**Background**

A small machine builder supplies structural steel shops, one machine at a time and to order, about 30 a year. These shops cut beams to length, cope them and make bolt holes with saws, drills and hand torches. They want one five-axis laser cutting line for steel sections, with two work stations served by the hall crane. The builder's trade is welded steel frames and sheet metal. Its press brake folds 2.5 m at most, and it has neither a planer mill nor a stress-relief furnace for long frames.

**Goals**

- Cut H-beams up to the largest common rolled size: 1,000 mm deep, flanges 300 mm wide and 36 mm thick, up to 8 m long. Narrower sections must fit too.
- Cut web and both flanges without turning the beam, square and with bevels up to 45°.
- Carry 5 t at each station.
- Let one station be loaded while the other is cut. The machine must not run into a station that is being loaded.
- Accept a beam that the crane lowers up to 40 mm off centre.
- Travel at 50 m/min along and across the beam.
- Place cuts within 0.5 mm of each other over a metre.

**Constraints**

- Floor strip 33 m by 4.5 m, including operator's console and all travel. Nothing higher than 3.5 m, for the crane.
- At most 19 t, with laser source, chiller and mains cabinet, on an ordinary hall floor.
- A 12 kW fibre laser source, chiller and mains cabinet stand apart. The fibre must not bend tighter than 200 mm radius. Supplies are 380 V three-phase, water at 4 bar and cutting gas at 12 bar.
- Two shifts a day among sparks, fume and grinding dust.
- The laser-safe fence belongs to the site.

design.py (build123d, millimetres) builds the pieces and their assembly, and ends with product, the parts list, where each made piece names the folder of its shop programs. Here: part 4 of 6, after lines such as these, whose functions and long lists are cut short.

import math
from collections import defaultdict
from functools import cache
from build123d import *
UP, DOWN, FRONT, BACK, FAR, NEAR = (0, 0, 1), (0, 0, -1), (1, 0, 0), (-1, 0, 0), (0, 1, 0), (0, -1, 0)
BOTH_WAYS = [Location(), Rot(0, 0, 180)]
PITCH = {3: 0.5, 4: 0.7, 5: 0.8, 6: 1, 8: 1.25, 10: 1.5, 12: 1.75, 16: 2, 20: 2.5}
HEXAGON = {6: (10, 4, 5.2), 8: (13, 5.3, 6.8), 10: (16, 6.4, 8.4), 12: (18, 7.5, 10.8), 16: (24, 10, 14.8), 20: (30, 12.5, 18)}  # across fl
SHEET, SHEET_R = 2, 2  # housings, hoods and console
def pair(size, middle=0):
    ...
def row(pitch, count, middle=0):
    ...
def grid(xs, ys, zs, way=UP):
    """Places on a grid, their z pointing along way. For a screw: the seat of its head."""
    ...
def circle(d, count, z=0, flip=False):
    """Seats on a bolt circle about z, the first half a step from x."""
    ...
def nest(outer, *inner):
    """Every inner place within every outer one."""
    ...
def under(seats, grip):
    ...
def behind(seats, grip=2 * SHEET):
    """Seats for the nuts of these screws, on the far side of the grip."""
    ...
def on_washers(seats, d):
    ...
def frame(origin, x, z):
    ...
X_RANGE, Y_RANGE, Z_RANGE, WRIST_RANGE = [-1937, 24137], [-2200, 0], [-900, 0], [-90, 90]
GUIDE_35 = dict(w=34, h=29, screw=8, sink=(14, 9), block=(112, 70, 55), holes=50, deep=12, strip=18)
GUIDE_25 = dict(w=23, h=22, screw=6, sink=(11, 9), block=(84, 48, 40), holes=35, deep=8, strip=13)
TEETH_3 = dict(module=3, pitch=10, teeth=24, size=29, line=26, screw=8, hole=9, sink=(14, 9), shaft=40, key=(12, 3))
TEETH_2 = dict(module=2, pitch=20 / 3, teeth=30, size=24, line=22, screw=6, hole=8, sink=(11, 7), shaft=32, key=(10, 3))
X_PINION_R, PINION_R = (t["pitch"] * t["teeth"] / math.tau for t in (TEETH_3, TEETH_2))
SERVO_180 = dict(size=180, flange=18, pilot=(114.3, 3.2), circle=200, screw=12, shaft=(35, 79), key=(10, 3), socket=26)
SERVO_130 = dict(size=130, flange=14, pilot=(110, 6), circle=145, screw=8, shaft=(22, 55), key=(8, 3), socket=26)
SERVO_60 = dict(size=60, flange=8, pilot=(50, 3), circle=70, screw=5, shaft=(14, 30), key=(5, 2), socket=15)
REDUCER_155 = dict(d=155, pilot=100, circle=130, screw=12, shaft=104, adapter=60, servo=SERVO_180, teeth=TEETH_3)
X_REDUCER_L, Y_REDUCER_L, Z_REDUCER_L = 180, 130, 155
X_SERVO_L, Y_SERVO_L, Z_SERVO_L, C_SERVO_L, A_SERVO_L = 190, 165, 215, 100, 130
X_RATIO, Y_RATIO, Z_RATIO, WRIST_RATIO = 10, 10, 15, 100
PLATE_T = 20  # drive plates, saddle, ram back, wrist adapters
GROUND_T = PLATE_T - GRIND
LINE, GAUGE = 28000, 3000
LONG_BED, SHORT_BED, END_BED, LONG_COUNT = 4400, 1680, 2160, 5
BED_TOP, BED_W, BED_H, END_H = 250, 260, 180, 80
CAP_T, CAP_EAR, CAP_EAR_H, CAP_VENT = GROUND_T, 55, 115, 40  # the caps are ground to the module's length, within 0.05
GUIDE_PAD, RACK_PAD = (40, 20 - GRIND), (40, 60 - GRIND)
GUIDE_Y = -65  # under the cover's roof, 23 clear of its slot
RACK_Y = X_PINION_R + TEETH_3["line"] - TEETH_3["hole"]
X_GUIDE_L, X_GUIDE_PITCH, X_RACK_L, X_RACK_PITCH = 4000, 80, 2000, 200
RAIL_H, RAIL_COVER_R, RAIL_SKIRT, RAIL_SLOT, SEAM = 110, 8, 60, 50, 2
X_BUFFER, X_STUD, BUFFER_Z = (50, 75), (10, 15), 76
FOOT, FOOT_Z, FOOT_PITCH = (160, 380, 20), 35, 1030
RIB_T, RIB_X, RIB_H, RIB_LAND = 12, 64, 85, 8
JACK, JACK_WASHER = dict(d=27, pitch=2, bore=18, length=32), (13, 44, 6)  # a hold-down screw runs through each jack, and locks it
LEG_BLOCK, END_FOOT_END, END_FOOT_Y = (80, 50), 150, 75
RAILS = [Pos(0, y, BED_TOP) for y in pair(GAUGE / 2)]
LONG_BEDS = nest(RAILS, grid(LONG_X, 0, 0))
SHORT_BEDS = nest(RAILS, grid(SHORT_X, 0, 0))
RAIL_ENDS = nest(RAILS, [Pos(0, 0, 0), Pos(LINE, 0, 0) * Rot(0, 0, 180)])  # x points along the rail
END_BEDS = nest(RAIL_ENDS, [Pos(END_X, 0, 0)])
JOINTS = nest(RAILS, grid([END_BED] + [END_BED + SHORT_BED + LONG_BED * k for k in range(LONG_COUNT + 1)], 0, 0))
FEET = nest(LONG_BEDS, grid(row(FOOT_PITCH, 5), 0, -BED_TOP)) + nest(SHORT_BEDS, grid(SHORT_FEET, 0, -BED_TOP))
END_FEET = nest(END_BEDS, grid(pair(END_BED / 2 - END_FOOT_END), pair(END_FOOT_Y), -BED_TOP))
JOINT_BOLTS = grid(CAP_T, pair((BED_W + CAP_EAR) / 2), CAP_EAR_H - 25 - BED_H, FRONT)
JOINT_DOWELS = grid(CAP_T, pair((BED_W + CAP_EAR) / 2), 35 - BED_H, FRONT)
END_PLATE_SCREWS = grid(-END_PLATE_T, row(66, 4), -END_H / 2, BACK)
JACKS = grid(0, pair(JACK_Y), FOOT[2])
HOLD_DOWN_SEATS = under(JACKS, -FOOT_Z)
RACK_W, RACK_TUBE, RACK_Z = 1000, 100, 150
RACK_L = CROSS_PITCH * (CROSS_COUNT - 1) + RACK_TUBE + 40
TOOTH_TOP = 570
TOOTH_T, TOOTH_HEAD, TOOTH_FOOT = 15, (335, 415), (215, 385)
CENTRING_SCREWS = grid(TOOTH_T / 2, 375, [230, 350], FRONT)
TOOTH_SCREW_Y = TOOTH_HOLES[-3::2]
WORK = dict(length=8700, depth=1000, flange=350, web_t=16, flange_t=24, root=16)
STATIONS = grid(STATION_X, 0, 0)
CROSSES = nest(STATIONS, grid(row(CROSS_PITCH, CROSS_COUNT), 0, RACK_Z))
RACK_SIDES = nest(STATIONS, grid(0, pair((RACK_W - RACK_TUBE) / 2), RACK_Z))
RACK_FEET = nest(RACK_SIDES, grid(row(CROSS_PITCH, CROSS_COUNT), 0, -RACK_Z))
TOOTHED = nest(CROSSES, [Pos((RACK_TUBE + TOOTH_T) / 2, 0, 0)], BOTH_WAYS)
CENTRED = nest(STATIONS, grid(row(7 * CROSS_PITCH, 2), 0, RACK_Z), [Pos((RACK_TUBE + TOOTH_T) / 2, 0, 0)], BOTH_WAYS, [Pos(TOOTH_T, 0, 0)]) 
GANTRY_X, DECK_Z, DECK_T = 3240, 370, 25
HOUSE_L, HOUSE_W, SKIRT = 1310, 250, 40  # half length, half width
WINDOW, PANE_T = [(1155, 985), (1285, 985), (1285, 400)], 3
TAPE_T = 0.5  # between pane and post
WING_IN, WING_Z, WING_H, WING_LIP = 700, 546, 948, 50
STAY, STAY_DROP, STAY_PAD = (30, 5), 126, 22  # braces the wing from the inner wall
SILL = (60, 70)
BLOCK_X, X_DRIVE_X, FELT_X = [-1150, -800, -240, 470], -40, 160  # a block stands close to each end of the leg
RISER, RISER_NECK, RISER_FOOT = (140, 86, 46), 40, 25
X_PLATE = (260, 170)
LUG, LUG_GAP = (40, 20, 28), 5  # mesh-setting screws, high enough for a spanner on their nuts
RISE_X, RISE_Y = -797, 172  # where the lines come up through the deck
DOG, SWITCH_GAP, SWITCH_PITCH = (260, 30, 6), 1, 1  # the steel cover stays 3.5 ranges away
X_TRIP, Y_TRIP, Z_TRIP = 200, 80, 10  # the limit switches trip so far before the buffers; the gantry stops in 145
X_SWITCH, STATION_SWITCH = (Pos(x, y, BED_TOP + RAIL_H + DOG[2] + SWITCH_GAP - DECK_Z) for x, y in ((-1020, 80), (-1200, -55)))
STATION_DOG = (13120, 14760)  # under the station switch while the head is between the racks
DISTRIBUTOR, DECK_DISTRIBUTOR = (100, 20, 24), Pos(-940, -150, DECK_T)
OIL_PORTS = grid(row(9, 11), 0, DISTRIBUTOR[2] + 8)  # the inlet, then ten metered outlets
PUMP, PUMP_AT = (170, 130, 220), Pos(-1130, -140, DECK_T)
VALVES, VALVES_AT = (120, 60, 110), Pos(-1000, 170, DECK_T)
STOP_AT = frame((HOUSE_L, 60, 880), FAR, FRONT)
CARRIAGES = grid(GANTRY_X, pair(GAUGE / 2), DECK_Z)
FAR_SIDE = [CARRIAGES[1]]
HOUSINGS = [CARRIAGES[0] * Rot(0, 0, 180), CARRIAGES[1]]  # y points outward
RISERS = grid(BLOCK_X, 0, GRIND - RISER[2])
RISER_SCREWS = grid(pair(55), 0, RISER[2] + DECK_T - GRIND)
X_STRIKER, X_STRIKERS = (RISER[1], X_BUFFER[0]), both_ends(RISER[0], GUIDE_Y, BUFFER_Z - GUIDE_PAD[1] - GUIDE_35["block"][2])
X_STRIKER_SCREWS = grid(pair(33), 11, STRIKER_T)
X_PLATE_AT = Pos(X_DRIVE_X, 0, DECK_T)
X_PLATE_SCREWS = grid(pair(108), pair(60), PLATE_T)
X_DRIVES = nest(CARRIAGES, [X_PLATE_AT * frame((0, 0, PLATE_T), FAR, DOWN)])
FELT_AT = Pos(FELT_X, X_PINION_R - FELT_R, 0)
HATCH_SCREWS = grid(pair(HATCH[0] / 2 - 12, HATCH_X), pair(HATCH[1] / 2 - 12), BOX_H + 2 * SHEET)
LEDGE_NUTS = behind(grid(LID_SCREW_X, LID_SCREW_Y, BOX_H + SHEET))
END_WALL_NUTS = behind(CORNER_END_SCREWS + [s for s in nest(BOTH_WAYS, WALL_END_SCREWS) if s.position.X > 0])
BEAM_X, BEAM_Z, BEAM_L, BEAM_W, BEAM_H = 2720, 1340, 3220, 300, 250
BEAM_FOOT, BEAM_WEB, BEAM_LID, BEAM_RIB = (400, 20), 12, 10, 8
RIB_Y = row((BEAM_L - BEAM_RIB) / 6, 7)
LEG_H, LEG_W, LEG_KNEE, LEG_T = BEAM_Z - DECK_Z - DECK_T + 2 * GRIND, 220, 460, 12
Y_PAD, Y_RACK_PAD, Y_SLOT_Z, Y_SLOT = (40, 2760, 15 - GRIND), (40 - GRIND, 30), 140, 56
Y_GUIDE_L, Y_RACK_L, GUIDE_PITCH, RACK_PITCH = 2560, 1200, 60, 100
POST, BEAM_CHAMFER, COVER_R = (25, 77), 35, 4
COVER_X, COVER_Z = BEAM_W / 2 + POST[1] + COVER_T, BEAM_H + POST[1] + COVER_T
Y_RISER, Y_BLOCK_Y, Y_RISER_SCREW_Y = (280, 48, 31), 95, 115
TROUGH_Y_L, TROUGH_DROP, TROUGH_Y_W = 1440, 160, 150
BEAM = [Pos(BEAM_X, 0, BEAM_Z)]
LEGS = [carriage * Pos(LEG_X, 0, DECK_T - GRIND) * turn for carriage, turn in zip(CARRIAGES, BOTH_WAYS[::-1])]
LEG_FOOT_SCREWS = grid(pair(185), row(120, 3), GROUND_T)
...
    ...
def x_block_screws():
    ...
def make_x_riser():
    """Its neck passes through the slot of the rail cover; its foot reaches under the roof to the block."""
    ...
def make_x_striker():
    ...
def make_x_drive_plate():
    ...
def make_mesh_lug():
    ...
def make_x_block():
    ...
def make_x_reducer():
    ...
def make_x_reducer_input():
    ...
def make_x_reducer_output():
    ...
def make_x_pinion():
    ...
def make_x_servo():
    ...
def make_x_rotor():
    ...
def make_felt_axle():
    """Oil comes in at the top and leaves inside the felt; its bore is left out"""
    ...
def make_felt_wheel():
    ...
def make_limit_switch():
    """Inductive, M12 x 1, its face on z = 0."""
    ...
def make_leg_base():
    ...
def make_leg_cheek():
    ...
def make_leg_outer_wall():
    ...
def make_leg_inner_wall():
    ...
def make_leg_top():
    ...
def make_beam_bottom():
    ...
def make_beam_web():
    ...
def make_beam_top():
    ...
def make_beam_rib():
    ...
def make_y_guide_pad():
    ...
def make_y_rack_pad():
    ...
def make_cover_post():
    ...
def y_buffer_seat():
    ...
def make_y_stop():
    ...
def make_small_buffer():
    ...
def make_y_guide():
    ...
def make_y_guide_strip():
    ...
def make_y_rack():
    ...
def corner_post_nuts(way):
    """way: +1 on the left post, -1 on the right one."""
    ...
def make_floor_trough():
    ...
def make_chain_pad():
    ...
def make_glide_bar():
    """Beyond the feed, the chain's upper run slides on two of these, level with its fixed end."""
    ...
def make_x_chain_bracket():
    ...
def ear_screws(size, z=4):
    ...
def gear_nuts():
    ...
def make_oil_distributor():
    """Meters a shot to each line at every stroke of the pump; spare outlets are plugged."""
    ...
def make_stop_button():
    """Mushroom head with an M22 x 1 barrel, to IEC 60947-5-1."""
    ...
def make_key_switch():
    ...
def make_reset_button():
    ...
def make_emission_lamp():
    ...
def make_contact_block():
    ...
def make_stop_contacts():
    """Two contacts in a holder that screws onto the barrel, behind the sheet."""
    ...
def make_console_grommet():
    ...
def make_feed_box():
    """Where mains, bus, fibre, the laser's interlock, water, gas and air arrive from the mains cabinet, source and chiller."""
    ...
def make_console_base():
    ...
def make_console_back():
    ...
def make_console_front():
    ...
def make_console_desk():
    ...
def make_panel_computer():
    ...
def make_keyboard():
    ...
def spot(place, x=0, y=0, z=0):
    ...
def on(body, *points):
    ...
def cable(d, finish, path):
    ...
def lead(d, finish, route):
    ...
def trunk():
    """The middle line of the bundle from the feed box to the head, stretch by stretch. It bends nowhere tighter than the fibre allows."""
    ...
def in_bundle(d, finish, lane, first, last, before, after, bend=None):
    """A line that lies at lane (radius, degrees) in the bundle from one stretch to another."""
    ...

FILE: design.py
def oil_lines():
    """From each distributor to its guide blocks and felt wheels; the push-in elbows at their ends are left out"""
    def line(body, origin, distributor, k, *points):
        port = (distributor * OIL_PORTS[k]).position
        return lead(4, "white rubber", on(body, *(spot(origin, *p) for p in (port, port + Vector(0, 0, 30), *points))))

    def on_deck(carriage, k, x, *end):
        """Along the near side of the deck and across it; the lines to the front pass under the cabinet."""
        start = (DECK_DISTRIBUTOR * OIL_PORTS[k]).position + Vector(0, 0, 30)
        y, low = start.Y - 5 * k, CABINET_Z[0] - 5
        way = [(start.X, -20, start.Z)] if x < start.X else [(x, y, start.Z)] if x < CABINET_X[0] else [(100, y, start.Z), (200, y, low), (x, y, low)]
        return line("gantry", carriage, DECK_DISTRIBUTOR, k, *way, (x, end[0][1], way[-1][2]), *end)

    def on_saddle(k, *points):
        return line("saddle", SADDLE[0], SADDLE_DISTRIBUTOR, k, *points)

    def through_ribs(k, *points):
        x, z = RIB_OIL_WAY[0] + 5 * math.cos(k * math.tau / 6), RIB_OIL_WAY[1] + 5 * math.sin(k * math.tau / 6)
        return on_saddle(k, (x, -95, above), (x, -95, z), (x, 90, z), *points)

    def to_far_side(k, *points):
        y, z = far_y + 4.5 * math.cos(k * math.tau / 5), far_z + 4.5 * math.sin(k * math.tau / 5)
        return through_ribs(k, (-55, y, TOP_Z + 46), (-55, y, z), (36, y, z), *points)

    (near_y, near_z, _), (side_y, side_z, _), (far_y, far_z, _) = SADDLE_OIL_WAYS.values()
    above, x_port, z_side = TOP_Z + PLATE_T + 62, -RISER[2] - 16, Z_GUIDE_Y + GUIDE_25["block"][1] / 2 + 1
    (top_near, top_far), (front_near, front_far) = (under(nest([riser], Y_OIL_WAYS), GROUND_T + Y_RISER[2] + 2) for riser in Y_RISERS)
    to_top = lambda port: [(port.position.X, port.position.Y, TOP_Z + 38), port.position]
    to_front = lambda port: [(30, port.position.Y, 120), (30, port.position.Y, 0), port.position]
    low, high = pair(Z_BLOCK_Z - 36, Z_RISER_Z)  # the Z blocks' inner end caps
    y_felt, z_felt = (Y_FELT_AT * Y_FELT_INLET).position, (Z_FELT_AT * Z_FELT_INLET).position
    return [
        *(on_deck(carriage, k, x, (x, 0, x_port), (x + 48, 0, x_port), (x + 48, GUIDE_Y + GUIDE_35["block"][1] / 2 - 1, x_port)) for carriage in CARRIAGES for k, x in enumerate(BLOCK_X, 1)),
        *(on_deck(carriage, 5, FELT_X, tuple(spot(FELT_AT, 0, 0, DECK_T + 12))) for carriage in CARRIAGES),
        on_saddle(1, (-200, top_near.position.Y, TOP_Z + 38), *to_top(top_near)),
        on_saddle(2, (-110, side_y, above), (-70, side_y, side_z), (14, side_y, side_z), (14, side_y, 180), *to_front(front_near)),
        on_saddle(3, (-100, near_y, above), (-55, near_y + 2.5, near_z), (30, near_y + 2.5, near_z), (54, -z_side, high)),
        on_saddle(4, (-90, near_y - 5, above), (-50, near_y - 2.5, near_z), (12, near_y - 2.5, near_z), (12, -z_side - 4, 180), (12, -z_side - 4, low), (36, -z_side - 4, low), (54, -z_side, low)),
        through_ribs(5, (-100, top_far.position.Y, TOP_Z + 38), *to_top(top_far)),
        to_far_side(6, (40, z_side + 6, 200), (54, z_side + 4, high - 20), (54, z_side, high)),
        to_far_side(7, (44, 200, 130), (44, z_side + 6, 130), (54, z_side + 4, low + 20), (54, z_side, low)),
        to_far_side(8, (30, 200, 140), *to_front(front_far)),
        to_far_side(9, (40, y_felt.Y, 150), (40, y_felt.Y, y_felt.Z), y_felt),
        to_far_side(10, (z_felt.X, 200, z_felt.Z), z_felt),
    ]


def wiring():
    gear, far, near, saddle, ram, box = GEAR[0], CARRIAGES[1], CARRIAGES[0], SADDLE[0], RAM[0], FEED_BOX_AT
    black, orange, violet, grey, red, blue, white, earth = (f"{c} rubber" for c in ("black", "orange", "purple", "grey", "red", "blue", "white", "green-yellow"))
    mains, bus, halt, motor = ([spot(gear * at, 0, y, size[2] + 12) for at, size in DRIVES] for y in (50, 6, -8, -50))
    device = lambda name, x=0, y=0: spot(gear, DIN_GEAR[name][0] + x, DIN_AT.position.Y + y, DIN_GEAR[name][1][2])
    plug = {name: spot(gear * BOARD_AT, *at, BOARD[2]) for name, at in BOARD_PLUGS.items()}
    socket = lambda place, s, length: spot(place, *servo_socket(s, length))
    cross_y, cross_z = far.position.Y + RISE_Y - 50, BEAM_Z - TROUGH_DROP + 12

    def link(d, finish, a, b):
        y = min(a.Y, b.Y) - 6 * d
        return lead(d, finish, on("gantry", a, (a.X, y, a.Z), (b.X, y, b.Z), b))

    def from_feed(k):
        start = spot(box, -100 + 28 * k, -FEED_BOX[1] / 2, FEED_BOX[2] / 2)
        return lambda p: on("frame", start, (start.X + 10, p.Y, p.Z))

    def out_of_cabinet(name, a):
        way = spot(far * ENTRY_AT * ENTRY_WAYS[name])
        return on("gantry", a, (a.X, way.Y, way.Z), way - Vector(55, 0, 0))

    def down_the_aisle(name, a, x):
        """Out of the cabinet and along the inner wall, past the X drive and the leg."""
        route = out_of_cabinet(name, a)
        turn = route[-1][1] - Vector(80, 70, 0)
        return route + on("gantry", turn, (x, turn.Y, turn.Z))

    def from_gear(name, a, p):
        route = down_the_aisle(name, a, p.X)
        return route + on("gantry", (p.X, p.Y, route[-1][1].Z))

    def fed(name, finish, lane, k, a):
        """From the feed box through the X carrier to the control gear."""
        return in_bundle(ENTRY_LINES[name], finish, lane, "X feed", "deck", from_feed(k), lambda p: from_gear(name, a, p)[::-1])

    def carried(name, finish, lane, a, last, after, bend=None):
        """From the control gear into the Y carrier, and on to a last stretch."""
        return in_bundle(ENTRY_LINES[name], finish, lane, "leg", last, lambda p: from_gear(name, a, p), after, bend)

    def laid(name, finish, a, x, *beyond):
        return lead(ENTRY_LINES[name], finish, (down_the_aisle(name, a, x) if x else out_of_cabinet(name, a)) + on("gantry", *beyond))

    def across(name, finish, a, x, *beyond):
        """From the control gear up behind the far leg, along the beam's trough and down into the near housing."""
        return lead(ENTRY_LINES[name], finish, from_gear(name, a, Vector(x, cross_y, 0)) + on("gantry", (x, cross_y, cross_z), (x, -cross_y, cross_z), *beyond))

    def to_head(end, way=UP):
        """Out of the conduit, round the fibre's plug and onto a port."""
        def route(p):
            middle = spot(HEAD_AT[0] * FIBRE_PLUG)
            out, port = (Vector(v.X - middle.X, v.Y - middle.Y).normalized() for v in (p, end))
            beside = [middle + out * 26 + Vector(0, 0, QBH["body"][1]), middle + (out + port).normalized() * 34 + Vector(0, 0, 50)]
            return on("head", p - Vector(0, 0, 36), *(v for v in beside if v.Z > end.Z + 40), end + Vector(way) * 20, end)
        return route

    def to_valve(x):
        end = spot(far * VALVES_AT, VALVES[0] / 2, x, 45)
        return lambda p: on("gantry", (p.X, p.Y, 540), (end.X + 60, end.Y, 540), (end.X + 60, end.Y, end.Z), end)

    def from_valve(x):
        start = spot(far * VALVES_AT, x, 0, VALVES[2])
        return lambda p: on("gantry", start, start + Vector(0, 0, 70), p - Vector(0, 0, 70))

    def to_cylinder(y, z, *end):
        way = spot(saddle, -215, y, CYLINDER_WAY.position.Z + z)
        return lambda p: on("saddle", p + onward, way, (end[0].X, way.Y, way.Z), *end)

    def to_y_motor(p):
        under_lip = y_motor.Z + 12
        return on("saddle", p + onward, (2690, 1165, y_way.Z), (2760, 1200, y_way.Z), (2880, y_way.Y, y_way.Z), (3040, y_way.Y, y_way.Z), (3040, y_way.Y, under_lip),
                  (3130, y_way.Y, under_lip), y_motor + Vector(-70, 0, 90), y_motor + Vector(0, 0, 90), y_motor)

    def to_a_motor(p):
        """Down the ram, through the clip, in a coil round the C reducer and into the plug."""
        clip, count = spot(ram * CLIP_AT, 0, 0, CLIP_D / 2 + 1), COIL_TURN // 60
        coil = [spot(ram * Rot(0, 0, 60 * k - 30), COIL_R / math.cos(math.radians(30)), 0, COIL_Z[0] + (COIL_Z[1] - COIL_Z[0]) * k / count) for k in range(1, count + 1)]
        down = on("ram", (p.X, p.Y, clip.Z + 210), clip + Vector(0, 0, 110), clip, clip - Vector(0, 0, 4), (clip.X, clip.Y, coil[0].Z), *coil[:count // 2])
        return down + on("swivel", *coil[count // 2:], a_motor + Vector(90, 15, 36), a_motor + Vector(0, 0, 36), a_motor)

    near_x, far_x = (socket(drive * Pos(0, 0, -X_REDUCER_L), SERVO_180, X_SERVO_L) for drive in X_DRIVES)
    y_motor = socket(Y_DRIVE[0] * Pos(0, 0, -Y_REDUCER_L), SERVO_130, Y_SERVO_L)
    z_motor = socket(Z_DRIVE[0] * Pos(0, 0, -Z_REDUCER_L), SERVO_130, Z_SERVO_L)
    c_motor, a_motor = (spot(at, PLUG["tail"], 0, PLUG["elbow"]) for at in C_PLUG + A_PLUG)
    port = {name: spot(HEAD_AT[0] * Pos(*at), BEAM_AXIS, 0, HEAD_Z[1] + 18) for name, at in HEAD_PORTS.items()}
    (cool_in, cool_way), (cool_out, warm_way) = ((spot(at, 0, 0, NIPPLE_L), spot(at, 0, 0, 1) - spot(at)) for at in nest(HEAD_AT, [FIBRE_PLUG], NIPPLES))
    far_stop, near_stop = (spot(housing * STOP_AT, 0, 0, -50) for housing in HOUSINGS[::-1])
    pump = [spot(far * PUMP_AT, PUMP[0] / 2 - 20, y, 185) for y in row(24, 4)]
    near_oil, far_oil, saddle_oil = (spot(at * OIL_PORTS[0]) for at in nest(CARRIAGES, [DECK_DISTRIBUTOR]) + [saddle * SADDLE_DISTRIBUTOR])
    near_switch, far_switch, station_switch, y_switch = (spot(at, 0, 0, 60) for at in (near * X_SWITCH, far * X_SWITCH, far * STATION_SWITCH, saddle * Y_SWITCH))
    elbow, onward = spot(saddle * CYLINDER_AT * ELBOW, 0, 0, 22), spot(Rot(0, -HOOD_RISE, 0), 30)
    low_switch, high_switch = (spot(saddle * CYLINDER_AT * at, 0, 0, way * PISTON_SWITCH[2] / 2) for at, way in zip(PISTON_SWITCHES, (1, -1)))
    y_way, coil = spot(saddle * Y_MOTOR_WAY), spot(far * VALVES_AT, 0, -VALVES[1] / 2, 40)
    fans = [spot(far * at, FAN[0] / 2, 0, -20) for at in FANS]
    near_earth, far_earth, saddle_earth, ram_earth = (spot(at, LUG_REACH, 0, 3) for at in nest(CARRIAGES, DECK_EARTH) + nest(SADDLE, SADDLE_EARTH) + nest(RAM, RAM_EARTH))
    console_earth, cabinet_earth = (spot(at, LUG_REACH, 0, 3) for at in nest(CONSOLE, CONSOLE_EARTH) + nest(FAR_SIDE, CABINET_EARTH))
    earth_bar = [device("Terminal block", x, -15) for x in row(11, 5)]
    relay = [device("Safety relay", x, y) for y in (-16, 16) for x in row(10, 4)]
    computer = [spot(CONSOLE[0] * SCREEN_AT, x, 18 - SCREEN[1] / 2, -30) for x in (100, 140, 0)]
    keys, desk_stop, desk_hole = spot(CONSOLE[0] * KEYS_AT), spot(CONSOLE[0] * DESK_STOP_AT, 0, 0, -50), spot(CONSOLE[0] * DESK_WAY[0])
    below, level_of = Vector(0, 0, -40), lambda name: spot(far * ENTRY_AT * ENTRY_WAYS[name]).Z

    def to_feed(k, *start):
        hole, end = spot(CONSOLE[0] * CONSOLE_INLET[0]) + Vector(9 * (k % 2) - 4.5, 0, 9 * (k // 2) - 4.5), spot(box, FEED_BOX[0] / 2, -60 + 25 * k, 60)
        return on("frame", *start, (hole.X, hole.Y + 50, 300), (hole.X, hole.Y + 50, hole.Z), (hole.X, hole.Y - 50, hole.Z), (end.X + 70, hole.Y - 50, end.Z), (end.X + 70, end.Y, end.Z), end)

    def to_rack(k, lug):
        start = spot(box, 110 + 12 * k, -FEED_BOX[1] / 2, 20)
        return on("frame", start, (start.X, start.Y - 50, 3), (start.X, lug.Y + 40, 3), (lug.X, lug.Y + 40, 3), lug - Vector(0, 0, 50), lug)

    return [
        *(cable(CARRIER_D, "black plastic", [(body, at + Vector(0, y, 0), way) for body, at, way in trunk()["X carrier"]]) for y in row((X_CHAIN_W - CARRIER_D) / 2, 3)),
        *(cable(d, "black plastic", trunk()[name]) for name, d in (("Y carrier", CARRIER_D), ("Z carrier", CARRIER_D), ("conduit", CONDUIT_D))),
        # Fibre, cooling water (through the fibre's plug, then the head), cutting gas and balance air
        in_bundle(12, "yellow rubber", (0, 0), "X feed", "conduit", from_feed(7), lambda p: on("head", p - Vector(0, 0, 1)), FIBRE_R),
        in_bundle(8, blue, (11.5, 0), "X feed", "conduit", from_feed(3), to_head(cool_in, cool_way)),
        lead(8, blue, on("head", cool_out, cool_out + warm_way * 22, port["water in"] + Vector(0, 0, 22), port["water in"])),
        in_bundle(8, blue, (11.5, 72), "X feed", "conduit", from_feed(4), to_head(port["water out"])),
        in_bundle(10, white, (11.5, 144), "X feed", "deck", from_feed(5), to_valve(15)),
        in_bundle(10, white, (11.5, 144), "leg", "conduit", from_valve(30), to_head(port["gas"])),
        in_bundle(8, blue, (23, 180), "X feed", "deck", from_feed(6), to_valve(-15)),
        in_bundle(8, blue, (23, 180), "leg", "bracket", from_valve(-30), to_cylinder(3, 0, elbow)),
        # Mains, fieldbus, stop circuit and the laser's interlock to the cabinet
        fed("mains", black, (23, 0), 2, device("Terminal block", -15)),
        fed("bus", violet, (23, 60), 1, device("Bus coupler", -12, -12)),
        fed("stop", red, (23, 120), 0, relay[0]),
        fed("laser", red, (23, 240), 8, relay[1]),
        # Hybrid servo cables: power, brake and encoder
        laid("far X", orange, motor[0], None, (3370, 1700, far_x.Z), (far_x.X, 1700, far_x.Z), far_x),
        across("near X", orange, motor[1], 2500, (2500, -cross_y, 600), (2500, -1310, 600), (near_x.X, -1310, near_x.Z), near_x),
        carried("Y", orange, (23, 0), motor[2], "bracket", to_y_motor),
        carried("Z", orange, (23, 60), motor[3], "bracket", lambda p: on("saddle", p + onward, z_motor + Vector(0, -80, 45), z_motor + Vector(0, 0, 45), z_motor)),
        carried("C", orange, (23, 120), motor[4], "ram", lambda p: on("ram", (p.X, p.Y, c_motor.Z + 100), c_motor + Vector(0, 0, 22), c_motor)),
        carried("A", orange, (11.5, 216), motor[5], "ram", to_a_motor, COIL_R),
        # Head: height sensor, focus motor and window monitor
        carried("head", black, (11.5, 288), device("Height controller", 0, -12), "conduit", to_head(port["control"])),
        # Limit switches, station switch and stop buttons
        laid("far X switch", grey, relay[2], far_switch.X, (far_switch.X, far_switch.Y, level_of("far X switch")), far_switch),
        across("near X switch", grey, relay[3], 2510, (2510, -cross_y, 700), (near_switch.X, near_switch.Y, 700), near_switch),
        laid("station switch", grey, relay[4], 2340, *((x, station_switch.Y, level_of("station switch")) for x in (2240, station_switch.X)), station_switch),
        carried("Y switch", grey, (23, 240), plug["J6"], "Y carrier", lambda p: on("saddle", p + Vector(0, 90, 0), (p.X, p.Y + 90, y_switch.Z + 40), y_switch + Vector(0, 0, 40), y_switch)),
        carried("low Z switch", grey, (24, 300), plug["J7"] - Vector(3, 0, 0), "bracket", to_cylinder(-9, -4, low_switch)),
        carried("high Z switch", grey, (24, 322), plug["J7"] + Vector(3, 0, 0), "bracket", to_cylinder(-9, 2, high_switch)),
        laid("far stop", red, relay[5], 2510, (2510, 1705, level_of("far stop")), (2510, 1705, far_stop.Z), (2620, 1736, far_stop.Z), (4380, 1736, far_stop.Z), far_stop - Vector(60, 0, 0), far_stop),
        across("near stop", red, relay[6], 2386, (2386, -cross_y, 1000), near_stop + Vector(100, 0, 0), near_stop),
        # Earth wires to the cabinet, both decks, the saddle and the ram
        lead(5, earth, on("gantry", earth_bar[4], earth_bar[4] - Vector(0, 80, 0), cabinet_earth + Vector(0, 50, 0), cabinet_earth)),
        laid("far earth", earth, earth_bar[0], None, far_earth + Vector(20, -70, 60), far_earth - Vector(0, 40, 0), far_earth),
        across("near earth", earth, earth_bar[1], 2372, (2372, -cross_y, 650), (2372, -1275, 650), (3480, -1275, 650), (3480, -1440, near_earth.Z + 30), near_earth - Vector(0, 50, 0), near_earth),
        carried("saddle earth", earth, (25, 270), earth_bar[2], "bracket", lambda p: on("saddle", p + onward, (2680, saddle_earth.Y, p.Z), saddle_earth - Vector(40, 0, 0), saddle_earth)),
        carried("ram earth", earth, (25, 210), earth_bar[3], "ram", lambda p: on("ram", p - Vector(0, 0, 30), ram_earth + Vector(0, 0, 40), ram_earth)),
        # Oil from the pump to the distributors on both decks and the saddle
        lead(6, white, on("gantry", pump[1], (far_oil.X, pump[1].Y, pump[1].Z), far_oil + Vector(0, 0, 50), far_oil)),
        lead(6, white, on("gantry", pump[2], *((2378, y, z) for y, z in ((pump[2].Y, pump[2].Z), (cross_y, pump[2].Z), (cross_y, cross_z), (-cross_y, cross_z), (-cross_y, 520))), near_oil + Vector(0, 0, 90), near_oil)),
        in_bundle(6, white, (24, 150), "leg", "bracket", lambda p: on("gantry", pump[3], (2350, pump[3].Y, pump[3].Z), (2350, p.Y, pump[3].Z), p - Vector(0, 0, 70)),
                  lambda p: on("saddle", p + onward, saddle_oil + Vector(-135, 0, 70), saddle_oil + Vector(0, 0, 70), saddle_oil)),
        *oil_lines(),
        # On the gear plate: single cores of 4 mm2 for 380 V, 1.5 mm2 for 220 V and 0.75 mm2 for 24 V; each set is drawn as one line
        link(6, black, device("Terminal block", 15), device("Breaker", -15, 12)),
        link(6, black, device("Breaker", 0, -12), device("Contactor", 0, -12)),
        link(6, black, device("Contactor", 0, 12), mains[0] - Vector(5, 0, 0)),
        *(link(6, black, a + Vector(5, 0, 0), b - Vector(5, 0, 0)) for a, b in zip(mains, mains[1:4])),
        link(4, black, device("Terminal block", 15, 15), device("Control breaker", 0, 15)),
        link(4, black, device("Control breaker", -4, -12), device("Power supply", -20, 15)),
        link(4, black, device("Control breaker", 4, -12), device("Contactor", 15, -12)),
        link(4, black, device("Contactor", 15, 12), mains[5] + Vector(5, 0, 0)),
        link(4, black, mains[5] - Vector(5, 0, 0), mains[4]),
        link(4, red, device("Safety relay", 6, -8), halt[5] + Vector(5, 0, 0)),
        *(link(4, red, a + Vector(5, 0, 0), b - Vector(5, 0, 0)) for a, b in zip(halt, halt[1:])),
        link(5, violet, device("Bus coupler", 12, -12), bus[5]),
        *(link(5, violet, a + Vector(5, 0, 0), b - Vector(5, 0, 0)) for a, b in zip(bus, bus[1:])),
        link(5, violet, device("Bus coupler", 12, 12), device("Height controller", 0, 12)),
        link(4, red, device("Power supply", -20, -15), plug["J1"]),
        link(4, red, device("Power supply", 0, 15), device("Safety relay", 6, 8)),
        link(4, red, device("Power supply", 20, 15), device("Bus coupler", -12, 12)),
        link(4, red, device("Power supply", 20, -15), device("Height controller", -20, 0)),
        link(4, red, device("Safety relay", -6, 8), device("Contactor", 12, 0)),
        link(4, red, device("Safety relay", -6, -8), plug["J2"]),
        link(4, grey, plug["J3"], motor[3] - Vector(0, 0, 11)),
        link(4, grey, plug["J4"], motor[5] - Vector(0, 0, 11)),
        link(4, grey, relay[7], plug["J5"]),
        link(5, grey, plug["J8"], device("Bus coupler")),
        *(lead(4, grey, on("gantry", a, (a.X, fan.Y + 35, a.Z), fan + Vector(0, 35, 0), fan)) for a, fan in zip((plug["J9"], plug["J10"]), fans)),
        laid("pump", grey, device("Bus coupler", -18, 0), 2330, pump[0] + Vector(50, 0, 0), pump[0]),
        laid("valve", grey, device("Bus coupler", 18, 0), coil.X + 40, coil + Vector(40, -150, 60), coil - Vector(0, 50, 0), coil),
        # Console
        lead(7, black, to_feed(0, computer[0])),
        lead(7, violet, to_feed(1, computer[1])),
        lead(6, red, to_feed(2, desk_stop, desk_stop - Vector(0, 0, 40), desk_hole + Vector(-5, 50, 0), desk_hole + Vector(-5, -50, 0))),
        *(lead(4, red, on("frame", a, a + below, desk_stop + below, desk_stop)) for a in (spot(CONSOLE[0] * at, 0, 0, -50) for at in DESK_DEVICES)),
        lead(4, black, on("frame", keys, keys - Vector(0, 0, 120), desk_hole + Vector(5, 40, 0), desk_hole + Vector(5, -70, 0), computer[2])),
        # Earth wires to the console and to both racks; the height sensor measures against the earthed work
        lead(4, earth, to_feed(3, console_earth, console_earth - Vector(35, 0, 0))),
        *(lead(5, earth, to_rack(k, spot(at, LUG_REACH, 0, 3))) for k, at in enumerate(RACK_EARTHS)),
    ]


# ================================================================ copies, joins and steps
# Screws that travel with the gantry are set with medium threadlocker, dowels with retaining compound
FASTENERS = {
    "Hold-down screw": "ISO4762 M12x55", "Bed dowel": "ISO2338 10x36", "Joint bolt": "ISO4017 M16x60", "Joint nut": "ISO4032 M16", "Lock nut": "ISO4032 M20",
    "X guide screw": "ISO4762 M8x35", "X rack screw": "ISO4762 M8x35", "Rail cover screw": "ISO7380 M6x12", "End plate screw": "ISO4762 M12x35", "Toothed plate screw": "ISO4017 M12x30", "Centring screw": "ISO4017 M12x30", "Centring washer": "ISO7089 M12",
    "X block screw": "ISO4762 M8x25", "Deck screw": "ISO4762 M12x45", "X plate screw": "ISO4762 M12x40", "X reducer screw": "ISO4762 M12x40", "X servo screw": "ISO4762 M12x40",
    "Mesh screw": "ISO4026 M10x40", "Leg screw": "ISO4762 M16x40", "Dowel": "ISO2338 10x36", "Beam screw": "ISO4762 M12x35",
    "Y guide screw": "ISO4762 M6x25", "Y rack screw": "ISO4762 M6x30", "Beam cover screw": "ISO7380 M6x12", "Beam cap screw": "ISO7380 M6x16", "Y stop screw": "ISO4762 M8x70", "Trough screw": "ISO7380 M6x12",
    "Y block screw": "ISO4762 M6x25", "Z block screw": "ISO4762 M6x25", "Saddle screw": "ISO4762 M10x40", "Z riser screw": "ISO4762 M10x60",
    "Y plate screw": "ISO4017 M8x35", "Y reducer screw": "ISO4762 M8x30", "Y servo screw": "ISO4762 M8x30", "Z plate screw": "ISO4017 M8x35", "Z reducer screw": "ISO4017 M8x30", "Z servo screw": "ISO4762 M8x30",
    "Cylinder screw": "ISO4762 M8x35", "Rod nut": "ISO4035 M16x1.5", "Hood screw": "ISO7380 M6x12", "Z guide screw": "ISO4762 M6x25", "Z rack screw": "ISO4762 M6x30",
    "Ram cap screw": "ISO4762 M8x35", "Ram cover screw": "ISO7380 M5x10", "Ram lid screw": "ISO7380 M5x10",
    "Adapter screw": "ISO4762 M8x35", "Wrist reducer screw": "ISO4762 M5x25", "Wrist servo screw": "ISO4762 M5x16", "C output screw": "ISO4762 M8x25", "A output screw": "ISO4762 M8x20",
    "Swivel cover screw": "ISO7380 M5x10", "Head screw": "ISO4762 M6x25", "Guard screw": "ISO7380 M5x10",
    "End wall screw": "ISO7380 M6x12", "Panel screw": "ISO7380 M6x12", "Wall screw": "ISO7380 M5x8", "Post screw": "ISO7380 M5x8", "Wing screw": "ISO7380 M5x8", "Lid screw": "ISO7380 M5x8", "Fan screw": "ISO7380 M5x25",
    "X bracket screw": "ISO4762 M8x20", "Y bracket screw": "ISO4762 M6x16", "Carrier screw": "ISO4762 M6x16", "Gear plate screw": "ISO4762 M6x40", "Unit screw": "ISO4762 M6x16",
    "Drive screw": "ISO4762 M5x10", "Mounting rail screw": "ISO7380 M5x8", "Standoff": "STANDOFF M3x12", "Board screw": "ISO4762 M3x6", "Console screw": "ISO7380 M5x10", "Console unit screw": "ISO7380 M5x12",
    "Clinch nut": "CLINCH M5", "Earth screw": "ISO4762 M6x10", "X plate washer": "ISO7089 M12", "Plate washer": "ISO7089 M8",
    "Mesh nut": "ISO4035 M10", "Switch nut": "ISO4035 M12x1", "Carrier bolt": "ISO4762 M6x20", "Carrier nut": "ISO7040 M6", "Clamp screw": "ISO4762 M6x12", "Head bracket screw": "ISO7380 M6x16",
    "Side lid screw": "ISO7380 M4x6", "Clip screw": "ISO7380 M5x10", "Roof screw": "ISO7380 M5x8", "Hatch screw": "ISO7380 M5x8", "Stay screw": "ISO7380 M5x8",
    "X striker screw": "ISO4762 M6x20", "Y striker screw": "ISO4762 M5x16", "Riser dowel": "ISO2338 8x24", "Wrist dowel": "ISO2338 6x20", "Key way plug": "ISO4026 M8x8", "Sill screw": "ISO7380 M6x16",
    "Cabinet screw": "ISO4762 M6x35", "Cabinet lid screw": "ISO7380 M5x12", "Entry screw": "ISO7380 M5x16", "Handle screw": "ISO7380 M5x10",
}
PLACED = defaultdict(list)  # piece -> (copy, body, place)
CLINCHED = {}  # copy -> its nuts


def place(name, shape, body, levels):
    places = nest(*levels)
    PLACED[name] += [(f"{name}-{k}", body, at) for k, at in enumerate(places, len(PLACED[name]) + 1)]
    return [at * shape for at in places]


def fit(make, body, *levels):
    """Copies of a piece on a body, at each place within each place."""
    return place(make.__name__[5:].replace("_", " ").capitalize(), make(), body, levels)


def fasten(name, body, *levels):
    return place(name, standard(FASTENERS[name]), body, levels)


def clinch(host, seats):
    """Self-clinching nuts in every copy of a piece."""
    nuts = []
    for copy, body, at in PLACED[host]:
        nuts += fasten("Clinch nut", body, [at], seats)
        CLINCHED[copy] = each("Clinch nut")[-len(seats):]
    return nuts


def found(names, where=None):
    """Copies of the pieces named; where is a body, a list of copies, or a test of their position."""
    names = [names] if isinstance(names, str) else names
    test = lambda copy, body, at: where is None or (where(at.position) if callable(where) else body == where if isinstance(where, str) else copy in where)
    return [(copy, at) for name in names for copy, body, at in PLACED[name] if test(copy, body, at)]


def each(names, where=None):
    return [copy for copy, _ in found(names, where)]


def near(middle, x, y):
    return lambda p: abs(p.X - middle.position.X) <= x and abs(p.Y - middle.position.Y) <= y


def join(names, others, how, where=None):
    """Each copy to the nearest copy of the others."""
    hosts = found(others, where)
    return [[copy, min(hosts, key=lambda host: (host[1].position - at.position).length)[0], how] for copy, at in found(names, where)]


def put(names, way=UP, travel=100, where=None):
    return [{"put": each(names, where), "from": list(way), "travel": travel}]


def put_in_turn(names, way=UP, travel=100, where=None):
    """Pieces that butt end to end: every other one, then those between."""
    return [{"put": each(names, where)[k::2], "from": list(way), "travel": travel} for k in (0, 1)]


def rounded_way(at, axis):
    return tuple(round(v, 4) + 0.0 for v in spot(at, *axis) - at.position)


def put_along(names, axis, travel, where=None):
    """Each copy comes in along an axis of its own; those that come the same way share a step."""
    steps = defaultdict(list)
    for copy, at in found(names, where):
        steps[rounded_way(at, axis)].append(copy)
    return [{"put": copies, "from": list(way), "travel": travel} for way, copies in steps.items()]


def put_by(names, *path):
    """Copies that come in by several moves, given from their place outward."""
    return [{"put": each(names), "path": [list(move) for move in path]}]


def screw(name, where=None):
    return put_along(name, UP, float(FASTENERS[name].split("x")[1]) + 12, where)


def aside(name, steps, way=UP, travel=300):
    return [{"group": name, "steps": steps}, {"put": ["@" + name], "from": list(way), "travel": travel}]


def with_nuts(name, axis, travel, where=None):
    """Each copy gets its nuts on the press, then comes in along an axis of its own."""
    pressed = lambda copy: [{"put": [copy]}] + put_along("Clinch nut", UP, 5, CLINCHED[copy])
    return [step for copy, at in found(name, where) for step in aside(f"{copy} with nuts".lower(), pressed(copy), rounded_way(at, axis), travel)]


def threads(seats, d, depth, male=False, pitch=None):
    return [{"male": male, "d": d, "pitch": pitch or PITCH[d], "from": list(s.position), "to": list(spot(s, 0, 0, -depth))} for s in seats]


def made(material, finish, *names):
    return {name: {"folder": name.lower().replace(" ", "_"), "material": material, "finish": finish} for name in names}


def bought(name, grams, material="steel", finish="steel", **more):
    return {"bought": name, "grams": grams, "material": material, "finish": finish, **more}


def gear_drive(axis, r, length, ratio, servo, grams):
    """The five bought pieces of a rack drive; grams: servo, rotor, reducer, its input and output."""
    reducer, s = f"planetary reducer {r['d']}, {ratio}:1, 3 arcmin, with clamp hub", r["servo"]
    tapped = threads(circle(r["circle"], 4), r["screw"], 2 * r["screw"]) + threads(circle(s["circle"], 4, -length, flip=True), s["screw"], 2.5 * s["screw"])
    return {f"{axis} servo": bought(servo, grams[0], finish="black paint"), f"{axis} rotor": bought(servo, grams[1]), f"{axis} reducer": bought(reducer, grams[2], finish="grey paint", threads=tapped),
            f"{axis} reducer input": bought(reducer, grams[3]), f"{axis} reducer output": bought(reducer, grams[4])}


def wrist_drive(axis, length, servo, grams):
    reducer = f"strain wave reducer size 25, {WRIST_RATIO}:1, with clamp hub and crossed-roller bearing ({axis})"
    socket = threads(grid(*servo_socket(SERVO_60, length), FRONT), SERVO_60["socket"], PLUG_THREAD, male=True, pitch=1)
    return {f"{axis} servo": bought(servo, grams, finish="black paint", threads=socket), f"{axis} rotor": bought(servo, 380), f"{axis} reducer": bought(reducer, 850), f"{axis} wave generator": bought(reducer, 200),
            f"{axis} flexspline": bought(reducer, 450, threads=threads(circle(WAVE["out_circle"], 8, WAVE["length"]), 8, 15))}


def spin(name, carrier, place):
    """A hinge without end, about the z of a place."""
    return {"name": name, "type": "hinge", "on": carrier, "moves": name, "at": list(place.position), "axis": list(spot(place, 0, 0, 1) - place.position)}


def geared(follows, drive, ratio, follower, driver):
    return {"follows": follows, "drive": drive, "ratio": ratio, "between": [follower, driver], "unit": True}


if __name__ == "__main__":
    BIG_BEDS = [(LONG_BEDS, LONG_BED), (SHORT_BEDS, SHORT_BED)]
    CAPS = [p for beds, length in BIG_BEDS for p in nest(beds, BOTH_WAYS, [Pos(length / 2 - CAP_T, 0, 0)])] + nest(END_BEDS, [Pos(END_BED / 2 - CAP_T, 0, 0)])
    PADS = lambda beds, y: [Pos(0, y, 0) * bed for bed in beds]
    COVERS = lambda beds, length: nest(beds, cover_places(length))
    X_GUIDES = nest(RAILS, grid(row(X_GUIDE_L, LINE // X_GUIDE_L, LINE / 2), GUIDE_Y, GUIDE_PAD[1]))
    X_RACKS = nest(RAILS, grid(row(X_RACK_L, LINE // X_RACK_L, LINE / 2), RACK_Y, RACK_PAD[1]))
    X_BUFFERS = nest(RAILS, grid(0, GUIDE_Y, BUFFER_Z, FRONT) + grid(LINE, GUIDE_Y, BUFFER_Z, BACK))
    X_DOGS = [Pos(end + way * (DOG[0] / 2 - X_TRIP), 0, -DOG[2] - SWITCH_GAP) * carriage * X_SWITCH for carriage in CARRIAGES for end, way in zip(X_RANGE, (-1, 1))]
    X_SWITCHES = nest(CARRIAGES, [X_SWITCH]) + nest(FAR_SIDE, [STATION_SWITCH])
    Y_DOGS = nest(BEAM, [Pos(SADDLE_X + Y_SWITCH.position.X, y, COVER_Z) * Rot(0, 0, 90) for y in pair(RAM_Y + DOG[0] / 2 - Y_TRIP, Y_BRACKET_Y)])
    Y_RACK_AT = Pos(BEAM_W / 2 + Y_RACK_PAD[0], Y_DRIVE_Y, Y_SLOT_Z + PINION_R + TEETH_2["line"] - TEETH_2["hole"]) * frame((0, 0, 0), FAR, FRONT)
    Y_RACKS = nest(BEAM, [Y_RACK_AT], grid(pair(Y_RACK_L / 2), 0, 0))
    X_LUG = X_PLATE_AT * Pos(0, -X_PLATE[1] / 2 - LUG_GAP, 0)
    OUTER_ENDS = [RISERS[0] * X_STRIKERS[0], RISERS[-1] * X_STRIKERS[1]]

    MESH_SCREW, MESH_NUT = (grid(0, y, LUG[2] / 2, NEAR) for y in (LUG_GAP - 40, -LUG[1]))
    NUT = [Pos(0, 0, -LEG_BLOCK[1] - HEXAGON[20][2])]
    X_SERVOS, Y_SERVO, Z_SERVO = (nest(at, [Pos(0, 0, -length)]) for at, length in ((X_DRIVES, X_REDUCER_L), (Y_DRIVE, Y_REDUCER_L), (Z_DRIVE, Z_REDUCER_L)))
    C_SERVO, A_SERVO = (nest(at, [Pos(0, 0, -PLATE_T)]) for at in (C_UNIT, A_UNIT))
    FELTS = nest(CARRIAGES, [FELT_AT * Rot(0, 0, 90)])
    TAPES, PANES = (nest(HOUSINGS, [Pos(0, HOUSE_W - 2 * SHEET - inward, 0)], BOTH_WAYS) for inward in (TAPE_T / 2, TAPE_T + PANE_T / 2))
    WINGS = [CARRIAGES[0] * Pos(0, 0, WING_Z) * Rot(180, 0, 0), CARRIAGES[1] * Pos(0, 0, WING_Z)]
    STAYS = [Pos(0, 0, -STAY_DROP) * wing for wing in WINGS]
    SILLS = [Pos(0, 0, SILL[1] / 2 - WING_Z) * wing for wing in WINGS]
    CAP_PLATES = nest(BEAM, grid(0, pair(BEAM_L / 2 + POST[1] + 1.5 * SHEET), 0))
    POSTS = nest(BEAM_HALVES, REAR_POSTS + CORNER_POSTS + LOWER_POSTS)
    X_CARRIER_ENDS = {"frame": [X_FIXED_END], "gantry": [FAR_SIDE[0] * X_MOVING_END]}
    CARRIER_ENDS = {"saddle": nest(SADDLE, [Y_MOVING_END, Z_FIXED_END]), "ram": nest(RAM, [Z_MOVING_END])}
    NUT_SEATS = {"End wall": END_WALL_NUTS, "Inner wall": LEDGE_NUTS, "Lid ledge": LEDGE_NUTS, "Left corner post": corner_post_nuts(1), "Right corner post": corner_post_nuts(-1),
                 "Ram cover": RAM_COVER_NUTS, "Console front": CONSOLE_NUTS, "Console desk": DESK_NUTS, "Gear plate": gear_nuts(), "Hood roof": behind(ROOF_SCREWS[0] + ROOF_SCREWS[1]), "Rear lid": behind(HATCH_SCREWS),
                 "Cabinet": CABINET_NUTS}
    EARTHS = {"frame": RACK_EARTHS + nest(CONSOLE, CONSOLE_EARTH), "gantry": nest(CARRIAGES, DECK_EARTH) + nest(FAR_SIDE, CABINET_EARTH), "saddle": nest(SADDLE, SADDLE_EARTH), "ram": nest(RAM, RAM_EARTH)}
    ON_RAIL = lambda name: nest(GEAR, [Pos(DIN_GEAR[name][0], DIN_AT.position.Y, 0)])

    assembly = Compound(children=[
        *fit(make_floor_plate, "frame", FEET),  # Floor plate
        *fit(make_long_bed_tube, "frame", LONG_BEDS),  # Long bed tube
        *fit(make_short_bed_tube, "frame", SHORT_BEDS),  # Short bed tube
        *fit(make_end_bed_tube, "frame", END_BEDS),  # End bed tube
        *fit(make_long_guide_pad, "frame", PADS(LONG_BEDS, GUIDE_Y)),  # Long guide pad
        *fit(make_short_guide_pad, "frame", PADS(SHORT_BEDS, GUIDE_Y)),  # Short guide pad
        *fit(make_end_guide_pad, "frame", PADS(END_BEDS, GUIDE_Y)),  # End guide pad
        *fit(make_long_rack_pad, "frame", PADS(LONG_BEDS, RACK_Y)),  # Long rack pad
        *fit(make_short_rack_pad, "frame", PADS(SHORT_BEDS, RACK_Y)),  # Short rack pad
        *fit(make_end_rack_pad, "frame", PADS(END_BEDS, RACK_Y)),  # End rack pad
        *fit(make_bed_cap, "frame", CAPS),  # Bed cap
        *fit(make_end_cap, "frame", RAIL_ENDS),  # End cap
        *fit(make_foot_rib, "frame", FEET, grid(pair(RIB_X), 0, FOOT_Z + FOOT[2])),  # Foot rib
        *fit(make_foot_plate, "frame", FEET),  # Foot plate
        *fit(make_jack_screw, "frame", FEET, JACKS),  # Jack screw
        *place("Hold-down washer", make_hold_down_washer(), "frame", [FEET, HOLD_DOWN_SEATS]),  # Hold-down washer
        *fasten("Hold-down screw", "frame", FEET, under(HOLD_DOWN_SEATS, -JACK_WASHER[2])),  # Hold-down screw
        *fit(make_leg_block, "frame", END_FEET, [Pos(0, 0, BED_TOP - END_H)]),  # Leg block
        *fit(make_tall_levelling_foot, "frame", END_FEET),  # Tall levelling foot
        *fasten("Lock nut", "frame", END_FEET, [Pos(0, 0, BED_TOP - END_H)], NUT),  # Lock nut
        *fasten("Joint bolt", "frame", JOINTS, JOINT_BOLTS),  # Joint bolt
        *fasten("Joint nut", "frame", JOINTS, under(JOINT_BOLTS, 2 * CAP_T), [Rot(180, 0, 0)]),  # Joint nut
        *fasten("Bed dowel", "frame", JOINTS, under(JOINT_DOWELS, CAP_T + 18)),  # Bed dowel
        *fit(make_x_guide, "frame", X_GUIDES),  # X guide
        *fasten("X guide screw", "frame", X_GUIDES, guide_screws(GUIDE_35, X_GUIDE_L, X_GUIDE_PITCH)),  # X guide screw
        *fit(make_x_guide_strip, "frame", X_GUIDES),  # X guide strip
        *fit(make_x_rack, "frame", X_RACKS),  # X rack
        *fasten("X rack screw", "frame", X_RACKS, rack_screws(TEETH_3, X_RACK_L, X_RACK_PITCH)),  # X rack screw
        *fit(make_long_rail_cover, "frame", COVERS(LONG_BEDS, LONG_BED)),  # Long rail cover
        *fit(make_short_rail_cover, "frame", COVERS(SHORT_BEDS, SHORT_BED)),  # Short rail cover
        *fit(make_end_rail_cover, "frame", COVERS(END_BEDS, END_BED)),  # End rail cover
        *fasten("Rail cover screw", "frame", COVERS(LONG_BEDS, LONG_BED), cover_screws(LONG_BED / 2)),  # Rail cover screw
        *fasten("Rail cover screw", "frame", COVERS(SHORT_BEDS, SHORT_BED), cover_screws(SHORT_BED)),  # Rail cover screw
        *fasten("Rail cover screw", "frame", COVERS(END_BEDS, END_BED), cover_screws(END_BED)),  # Rail cover screw
        *fit(make_switch_dog, "frame", X_DOGS),  # Switch dog
        *fit(make_station_dog, "frame", grid(sum(STATION_DOG) / 2, X_SWITCHES[2].position.Y, BED_TOP + RAIL_H)),  # Station dog
        *fit(make_rail_end_plate, "frame", RAIL_ENDS),  # Rail end plate
        *fasten("End plate screw", "frame", RAIL_ENDS, END_PLATE_SCREWS),  # End plate screw
        *fit(make_x_buffer, "frame", X_BUFFERS),  # X buffer

        *fit(make_rack_side_tube, "frame", RACK_SIDES, grid(pair(RACK_L / 4), 0, 0)),  # Rack side tube
        *fit(make_rack_cross_tube, "frame", CROSSES),  # Rack cross tube
        *fit(make_rack_tube_cap, "frame", RACK_SIDES, BOTH_WAYS, [Pos(RACK_L / 2, 0, 0)]),  # Rack tube cap
        *fit(make_leg_block, "frame", RACK_FEET, [Pos(0, 0, RACK_Z - RACK_TUBE / 2)]),  # Leg block
        *fit(make_levelling_foot, "frame", RACK_FEET),  # Levelling foot
        *fasten("Lock nut", "frame", RACK_FEET, [Pos(0, 0, RACK_Z - RACK_TUBE / 2)], NUT),  # Lock nut
        *fit(make_toothed_plate, "frame", TOOTHED),  # Toothed plate
        *fasten("Toothed plate screw", "frame", CROSSES, grid(RACK_TUBE / 2 + TOOTH_T, [y for at in TOOTH_SCREW_Y for y in pair(at)], 0, FRONT)),  # Toothed plate screw
        *fit(make_centring_plate, "frame", CENTRED),  # Centring plate
        *fasten("Centring washer", "frame", CENTRED, CENTRING_SCREWS),  # Centring washer
        *fasten("Centring screw", "frame", CENTRED, on_washers(CENTRING_SCREWS, 12)),  # Centring screw
        *fit(make_workpiece, "frame", STATIONS[1:], [Pos(0, 0, TOOTH_TOP + WORK["web_t"] / 2)]),  # Workpiece

        *fit(make_floor_trough, "frame", TROUGHS),  # Floor trough
        *fit(make_glide_bar, "frame", [at for at in TROUGHS if at.position.X > FEED_X], BOTH_WAYS),  # Glide bar
        *fit(make_chain_pad, "frame", [X_FIXED_END]),  # Chain pad
        *fit(make_feed_box, "frame", [FEED_BOX_AT]),  # Feed box
        *fit(make_console_base, "frame", CONSOLE),  # Console base
        *fit(make_console_back, "frame", CONSOLE),  # Console back
        *fit(make_console_front, "frame", CONSOLE),  # Console front
        *fit(make_console_desk, "frame", CONSOLE),  # Console desk
        *fasten("Console screw", "frame", CONSOLE, CONSOLE_SCREWS + DESK_SCREWS),  # Console screw
        *fit(make_console_grommet, "frame", CONSOLE, CONSOLE_INLET + DESK_WAY),  # Console grommet
        *fit(make_panel_computer, "frame", CONSOLE, [SCREEN_AT]),  # Panel computer
        *fit(make_keyboard, "frame", CONSOLE, [KEYS_AT]),  # Keyboard
        *fasten("Console unit screw", "frame", CONSOLE, nest([SCREEN_AT], SCREEN_SCREWS) + nest([KEYS_AT], KEYS_SCREWS)),  # Console unit screw
        *fit(make_stop_button, "frame", CONSOLE, [DESK_STOP_AT]),  # Stop button
        *fit(make_stop_contacts, "frame", CONSOLE, [DESK_STOP_AT]),  # Stop contacts
        *fit(make_key_switch, "frame", CONSOLE, [KEY_SWITCH_AT]),  # Key switch
        *fit(make_reset_button, "frame", CONSOLE, [RESET_AT]),  # Reset button
        *fit(make_emission_lamp, "frame", CONSOLE, [LAMP_AT]),  # Emission lamp
        *fit(make_contact_block, "frame", CONSOLE, DESK_DEVICES),  # Contact block

        *fit(make_x_block, "gantry", CARRIAGES, RISERS, [Pos(0, GUIDE_Y, -GUIDE_35["block"][2])]),  # X block
        *fit(make_x_riser, "gantry", CARRIAGES, RISERS),  # X riser
        *fasten("X block screw", "gantry", CARRIAGES, RISERS, x_block_screws()),  # X block screw
        *fit(make_x_striker, "gantry", CARRIAGES, OUTER_ENDS),  # X striker
        *fasten("X striker screw", "gantry", CARRIAGES, OUTER_ENDS, X_STRIKER_SCREWS),  # X striker screw
        *fit(make_deck, "gantry", CARRIAGES),  # Deck
        *fasten("Deck screw", "gantry", CARRIAGES, RISERS, RISER_SCREWS),  # Deck screw
        *fit(make_mesh_lug, "gantry", CARRIAGES, [X_LUG]),  # Mesh lug
        *fasten("Mesh screw", "gantry", CARRIAGES, [X_LUG], MESH_SCREW),  # Mesh screw
        *fasten("Mesh nut", "gantry", CARRIAGES, [X_LUG], MESH_NUT),  # Mesh nut
        *fit(make_x_drive_plate, "gantry", CARRIAGES, [X_PLATE_AT]),  # X drive plate
        *fasten("X plate washer", "gantry", CARRIAGES, [X_PLATE_AT], X_PLATE_SCREWS),  # X plate washer
        *fasten("X plate screw", "gantry", CARRIAGES, [X_PLATE_AT], on_washers(X_PLATE_SCREWS, 12)),  # X plate screw
        *fit(make_x_reducer, "gantry", X_DRIVES),  # X reducer
        *fasten("X reducer screw", "gantry", X_DRIVES, reducer_screws(REDUCER_155)),  # X reducer screw
        *fit(make_x_servo, "gantry", X_SERVOS),  # X servo
        *fasten("X servo screw", "gantry", X_SERVOS, servo_screws(SERVO_180)),  # X servo screw
        *fit(make_x_rotor, "near X rotor", X_SERVOS[:1]),  # X rotor
        *fit(make_x_rotor, "far X rotor", X_SERVOS[1:]),  # X rotor
        *fit(make_x_reducer_input, "near X rotor", X_DRIVES[:1]),  # X reducer input
        *fit(make_x_reducer_input, "far X rotor", X_DRIVES[1:]),  # X reducer input
        *fit(make_x_reducer_output, "near X pinion", X_DRIVES[:1]),  # X reducer output
        *fit(make_x_reducer_output, "far X pinion", X_DRIVES[1:]),  # X reducer output
        *fit(make_x_pinion, "near X pinion", X_DRIVES[:1]),  # X pinion
        *fit(make_x_pinion, "far X pinion", X_DRIVES[1:]),  # X pinion
        *fit(make_felt_axle, "gantry", FELTS),  # Felt axle
        *fit(make_felt_wheel, "near felt wheel", FELTS[:1]),  # Felt wheel
        *fit(make_felt_wheel, "far felt wheel", FELTS[1:]),  # Felt wheel
        *fit(make_limit_switch, "gantry", X_SWITCHES),  # Limit switch
        *fasten("Switch nut", "gantry", X_SWITCHES, [Pos(0, 0, DECK_T - X_SWITCH.position.Z)]),  # Switch nut
        *fit(make_oil_distributor, "gantry", CARRIAGES, [DECK_DISTRIBUTOR]),  # Oil distributor
        *fasten("Unit screw", "gantry", CARRIAGES, [DECK_DISTRIBUTOR], ear_screws(DISTRIBUTOR)),  # Unit screw
        *fit(make_x_chain_bracket, "gantry", FAR_SIDE),  # X chain bracket
        *fasten("X bracket screw", "gantry", FAR_SIDE, X_BRACKET_SCREWS),  # X bracket screw

        *fit(make_leg_base, "gantry", LEGS),  # Leg base
        *fit(make_leg_cheek, "gantry", LEGS, grid(pair((BEAM_W - LEG_T) / 2), 0, 0)),  # Leg cheek
        *fit(make_leg_outer_wall, "gantry", LEGS),  # Leg outer wall
        *fit(make_leg_inner_wall, "gantry", LEGS),  # Leg inner wall
        *fit(make_leg_top, "gantry", LEGS),  # Leg top
        *fasten("Dowel", "gantry", LEGS, under(LEG_FOOT_DOWELS + LEG_TOP_DOWELS, 18)),  # Dowel
        *fasten("Leg screw", "gantry", LEGS, LEG_FOOT_SCREWS),  # Leg screw
        *fasten("Beam screw", "gantry", LEGS, LEG_TOP_SCREWS),  # Beam screw
        *fit(make_beam_bottom, "gantry", BEAM),  # Beam bottom
        *fit(make_beam_web, "gantry", BEAM, grid(pair((BEAM_W - BEAM_WEB) / 2), 0, 0)),  # Beam web
        *fit(make_beam_rib, "gantry", BEAM, grid(0, RIB_Y, 0)),  # Beam rib
        *fit(make_beam_top, "gantry", BEAM),  # Beam top
        *fit(make_y_guide_pad, "gantry", BEAM, Y_PADS),  # Y guide pad
        *fit(make_y_rack_pad, "gantry", BEAM, [Y_RACK_AT]),  # Y rack pad
        *fit(make_cover_post, "gantry", BEAM, POSTS + nest(BOTH_WAYS, END_POSTS)),  # Cover post
        *fit(make_y_guide, "gantry", BEAM, Y_GUIDES),  # Y guide
        *fasten("Y guide screw", "gantry", BEAM, Y_GUIDES, guide_screws(GUIDE_25, Y_GUIDE_L, GUIDE_PITCH)),  # Y guide screw
        *fit(make_y_guide_strip, "gantry", BEAM, Y_GUIDES),  # Y guide strip
        *fit(make_y_rack, "gantry", Y_RACKS),  # Y rack
        *fasten("Y rack screw", "gantry", Y_RACKS, rack_screws(TEETH_2, Y_RACK_L, RACK_PITCH)),  # Y rack screw
        *fit(make_y_stop, "gantry", BEAM, BOTH_WAYS),  # Y stop
        *fasten("Y stop screw", "gantry", BEAM, BOTH_WAYS, Y_STOP_SCREWS),  # Y stop screw
        *fit(make_small_buffer, "gantry", BEAM, BOTH_WAYS, y_buffer_seat()),  # Small buffer
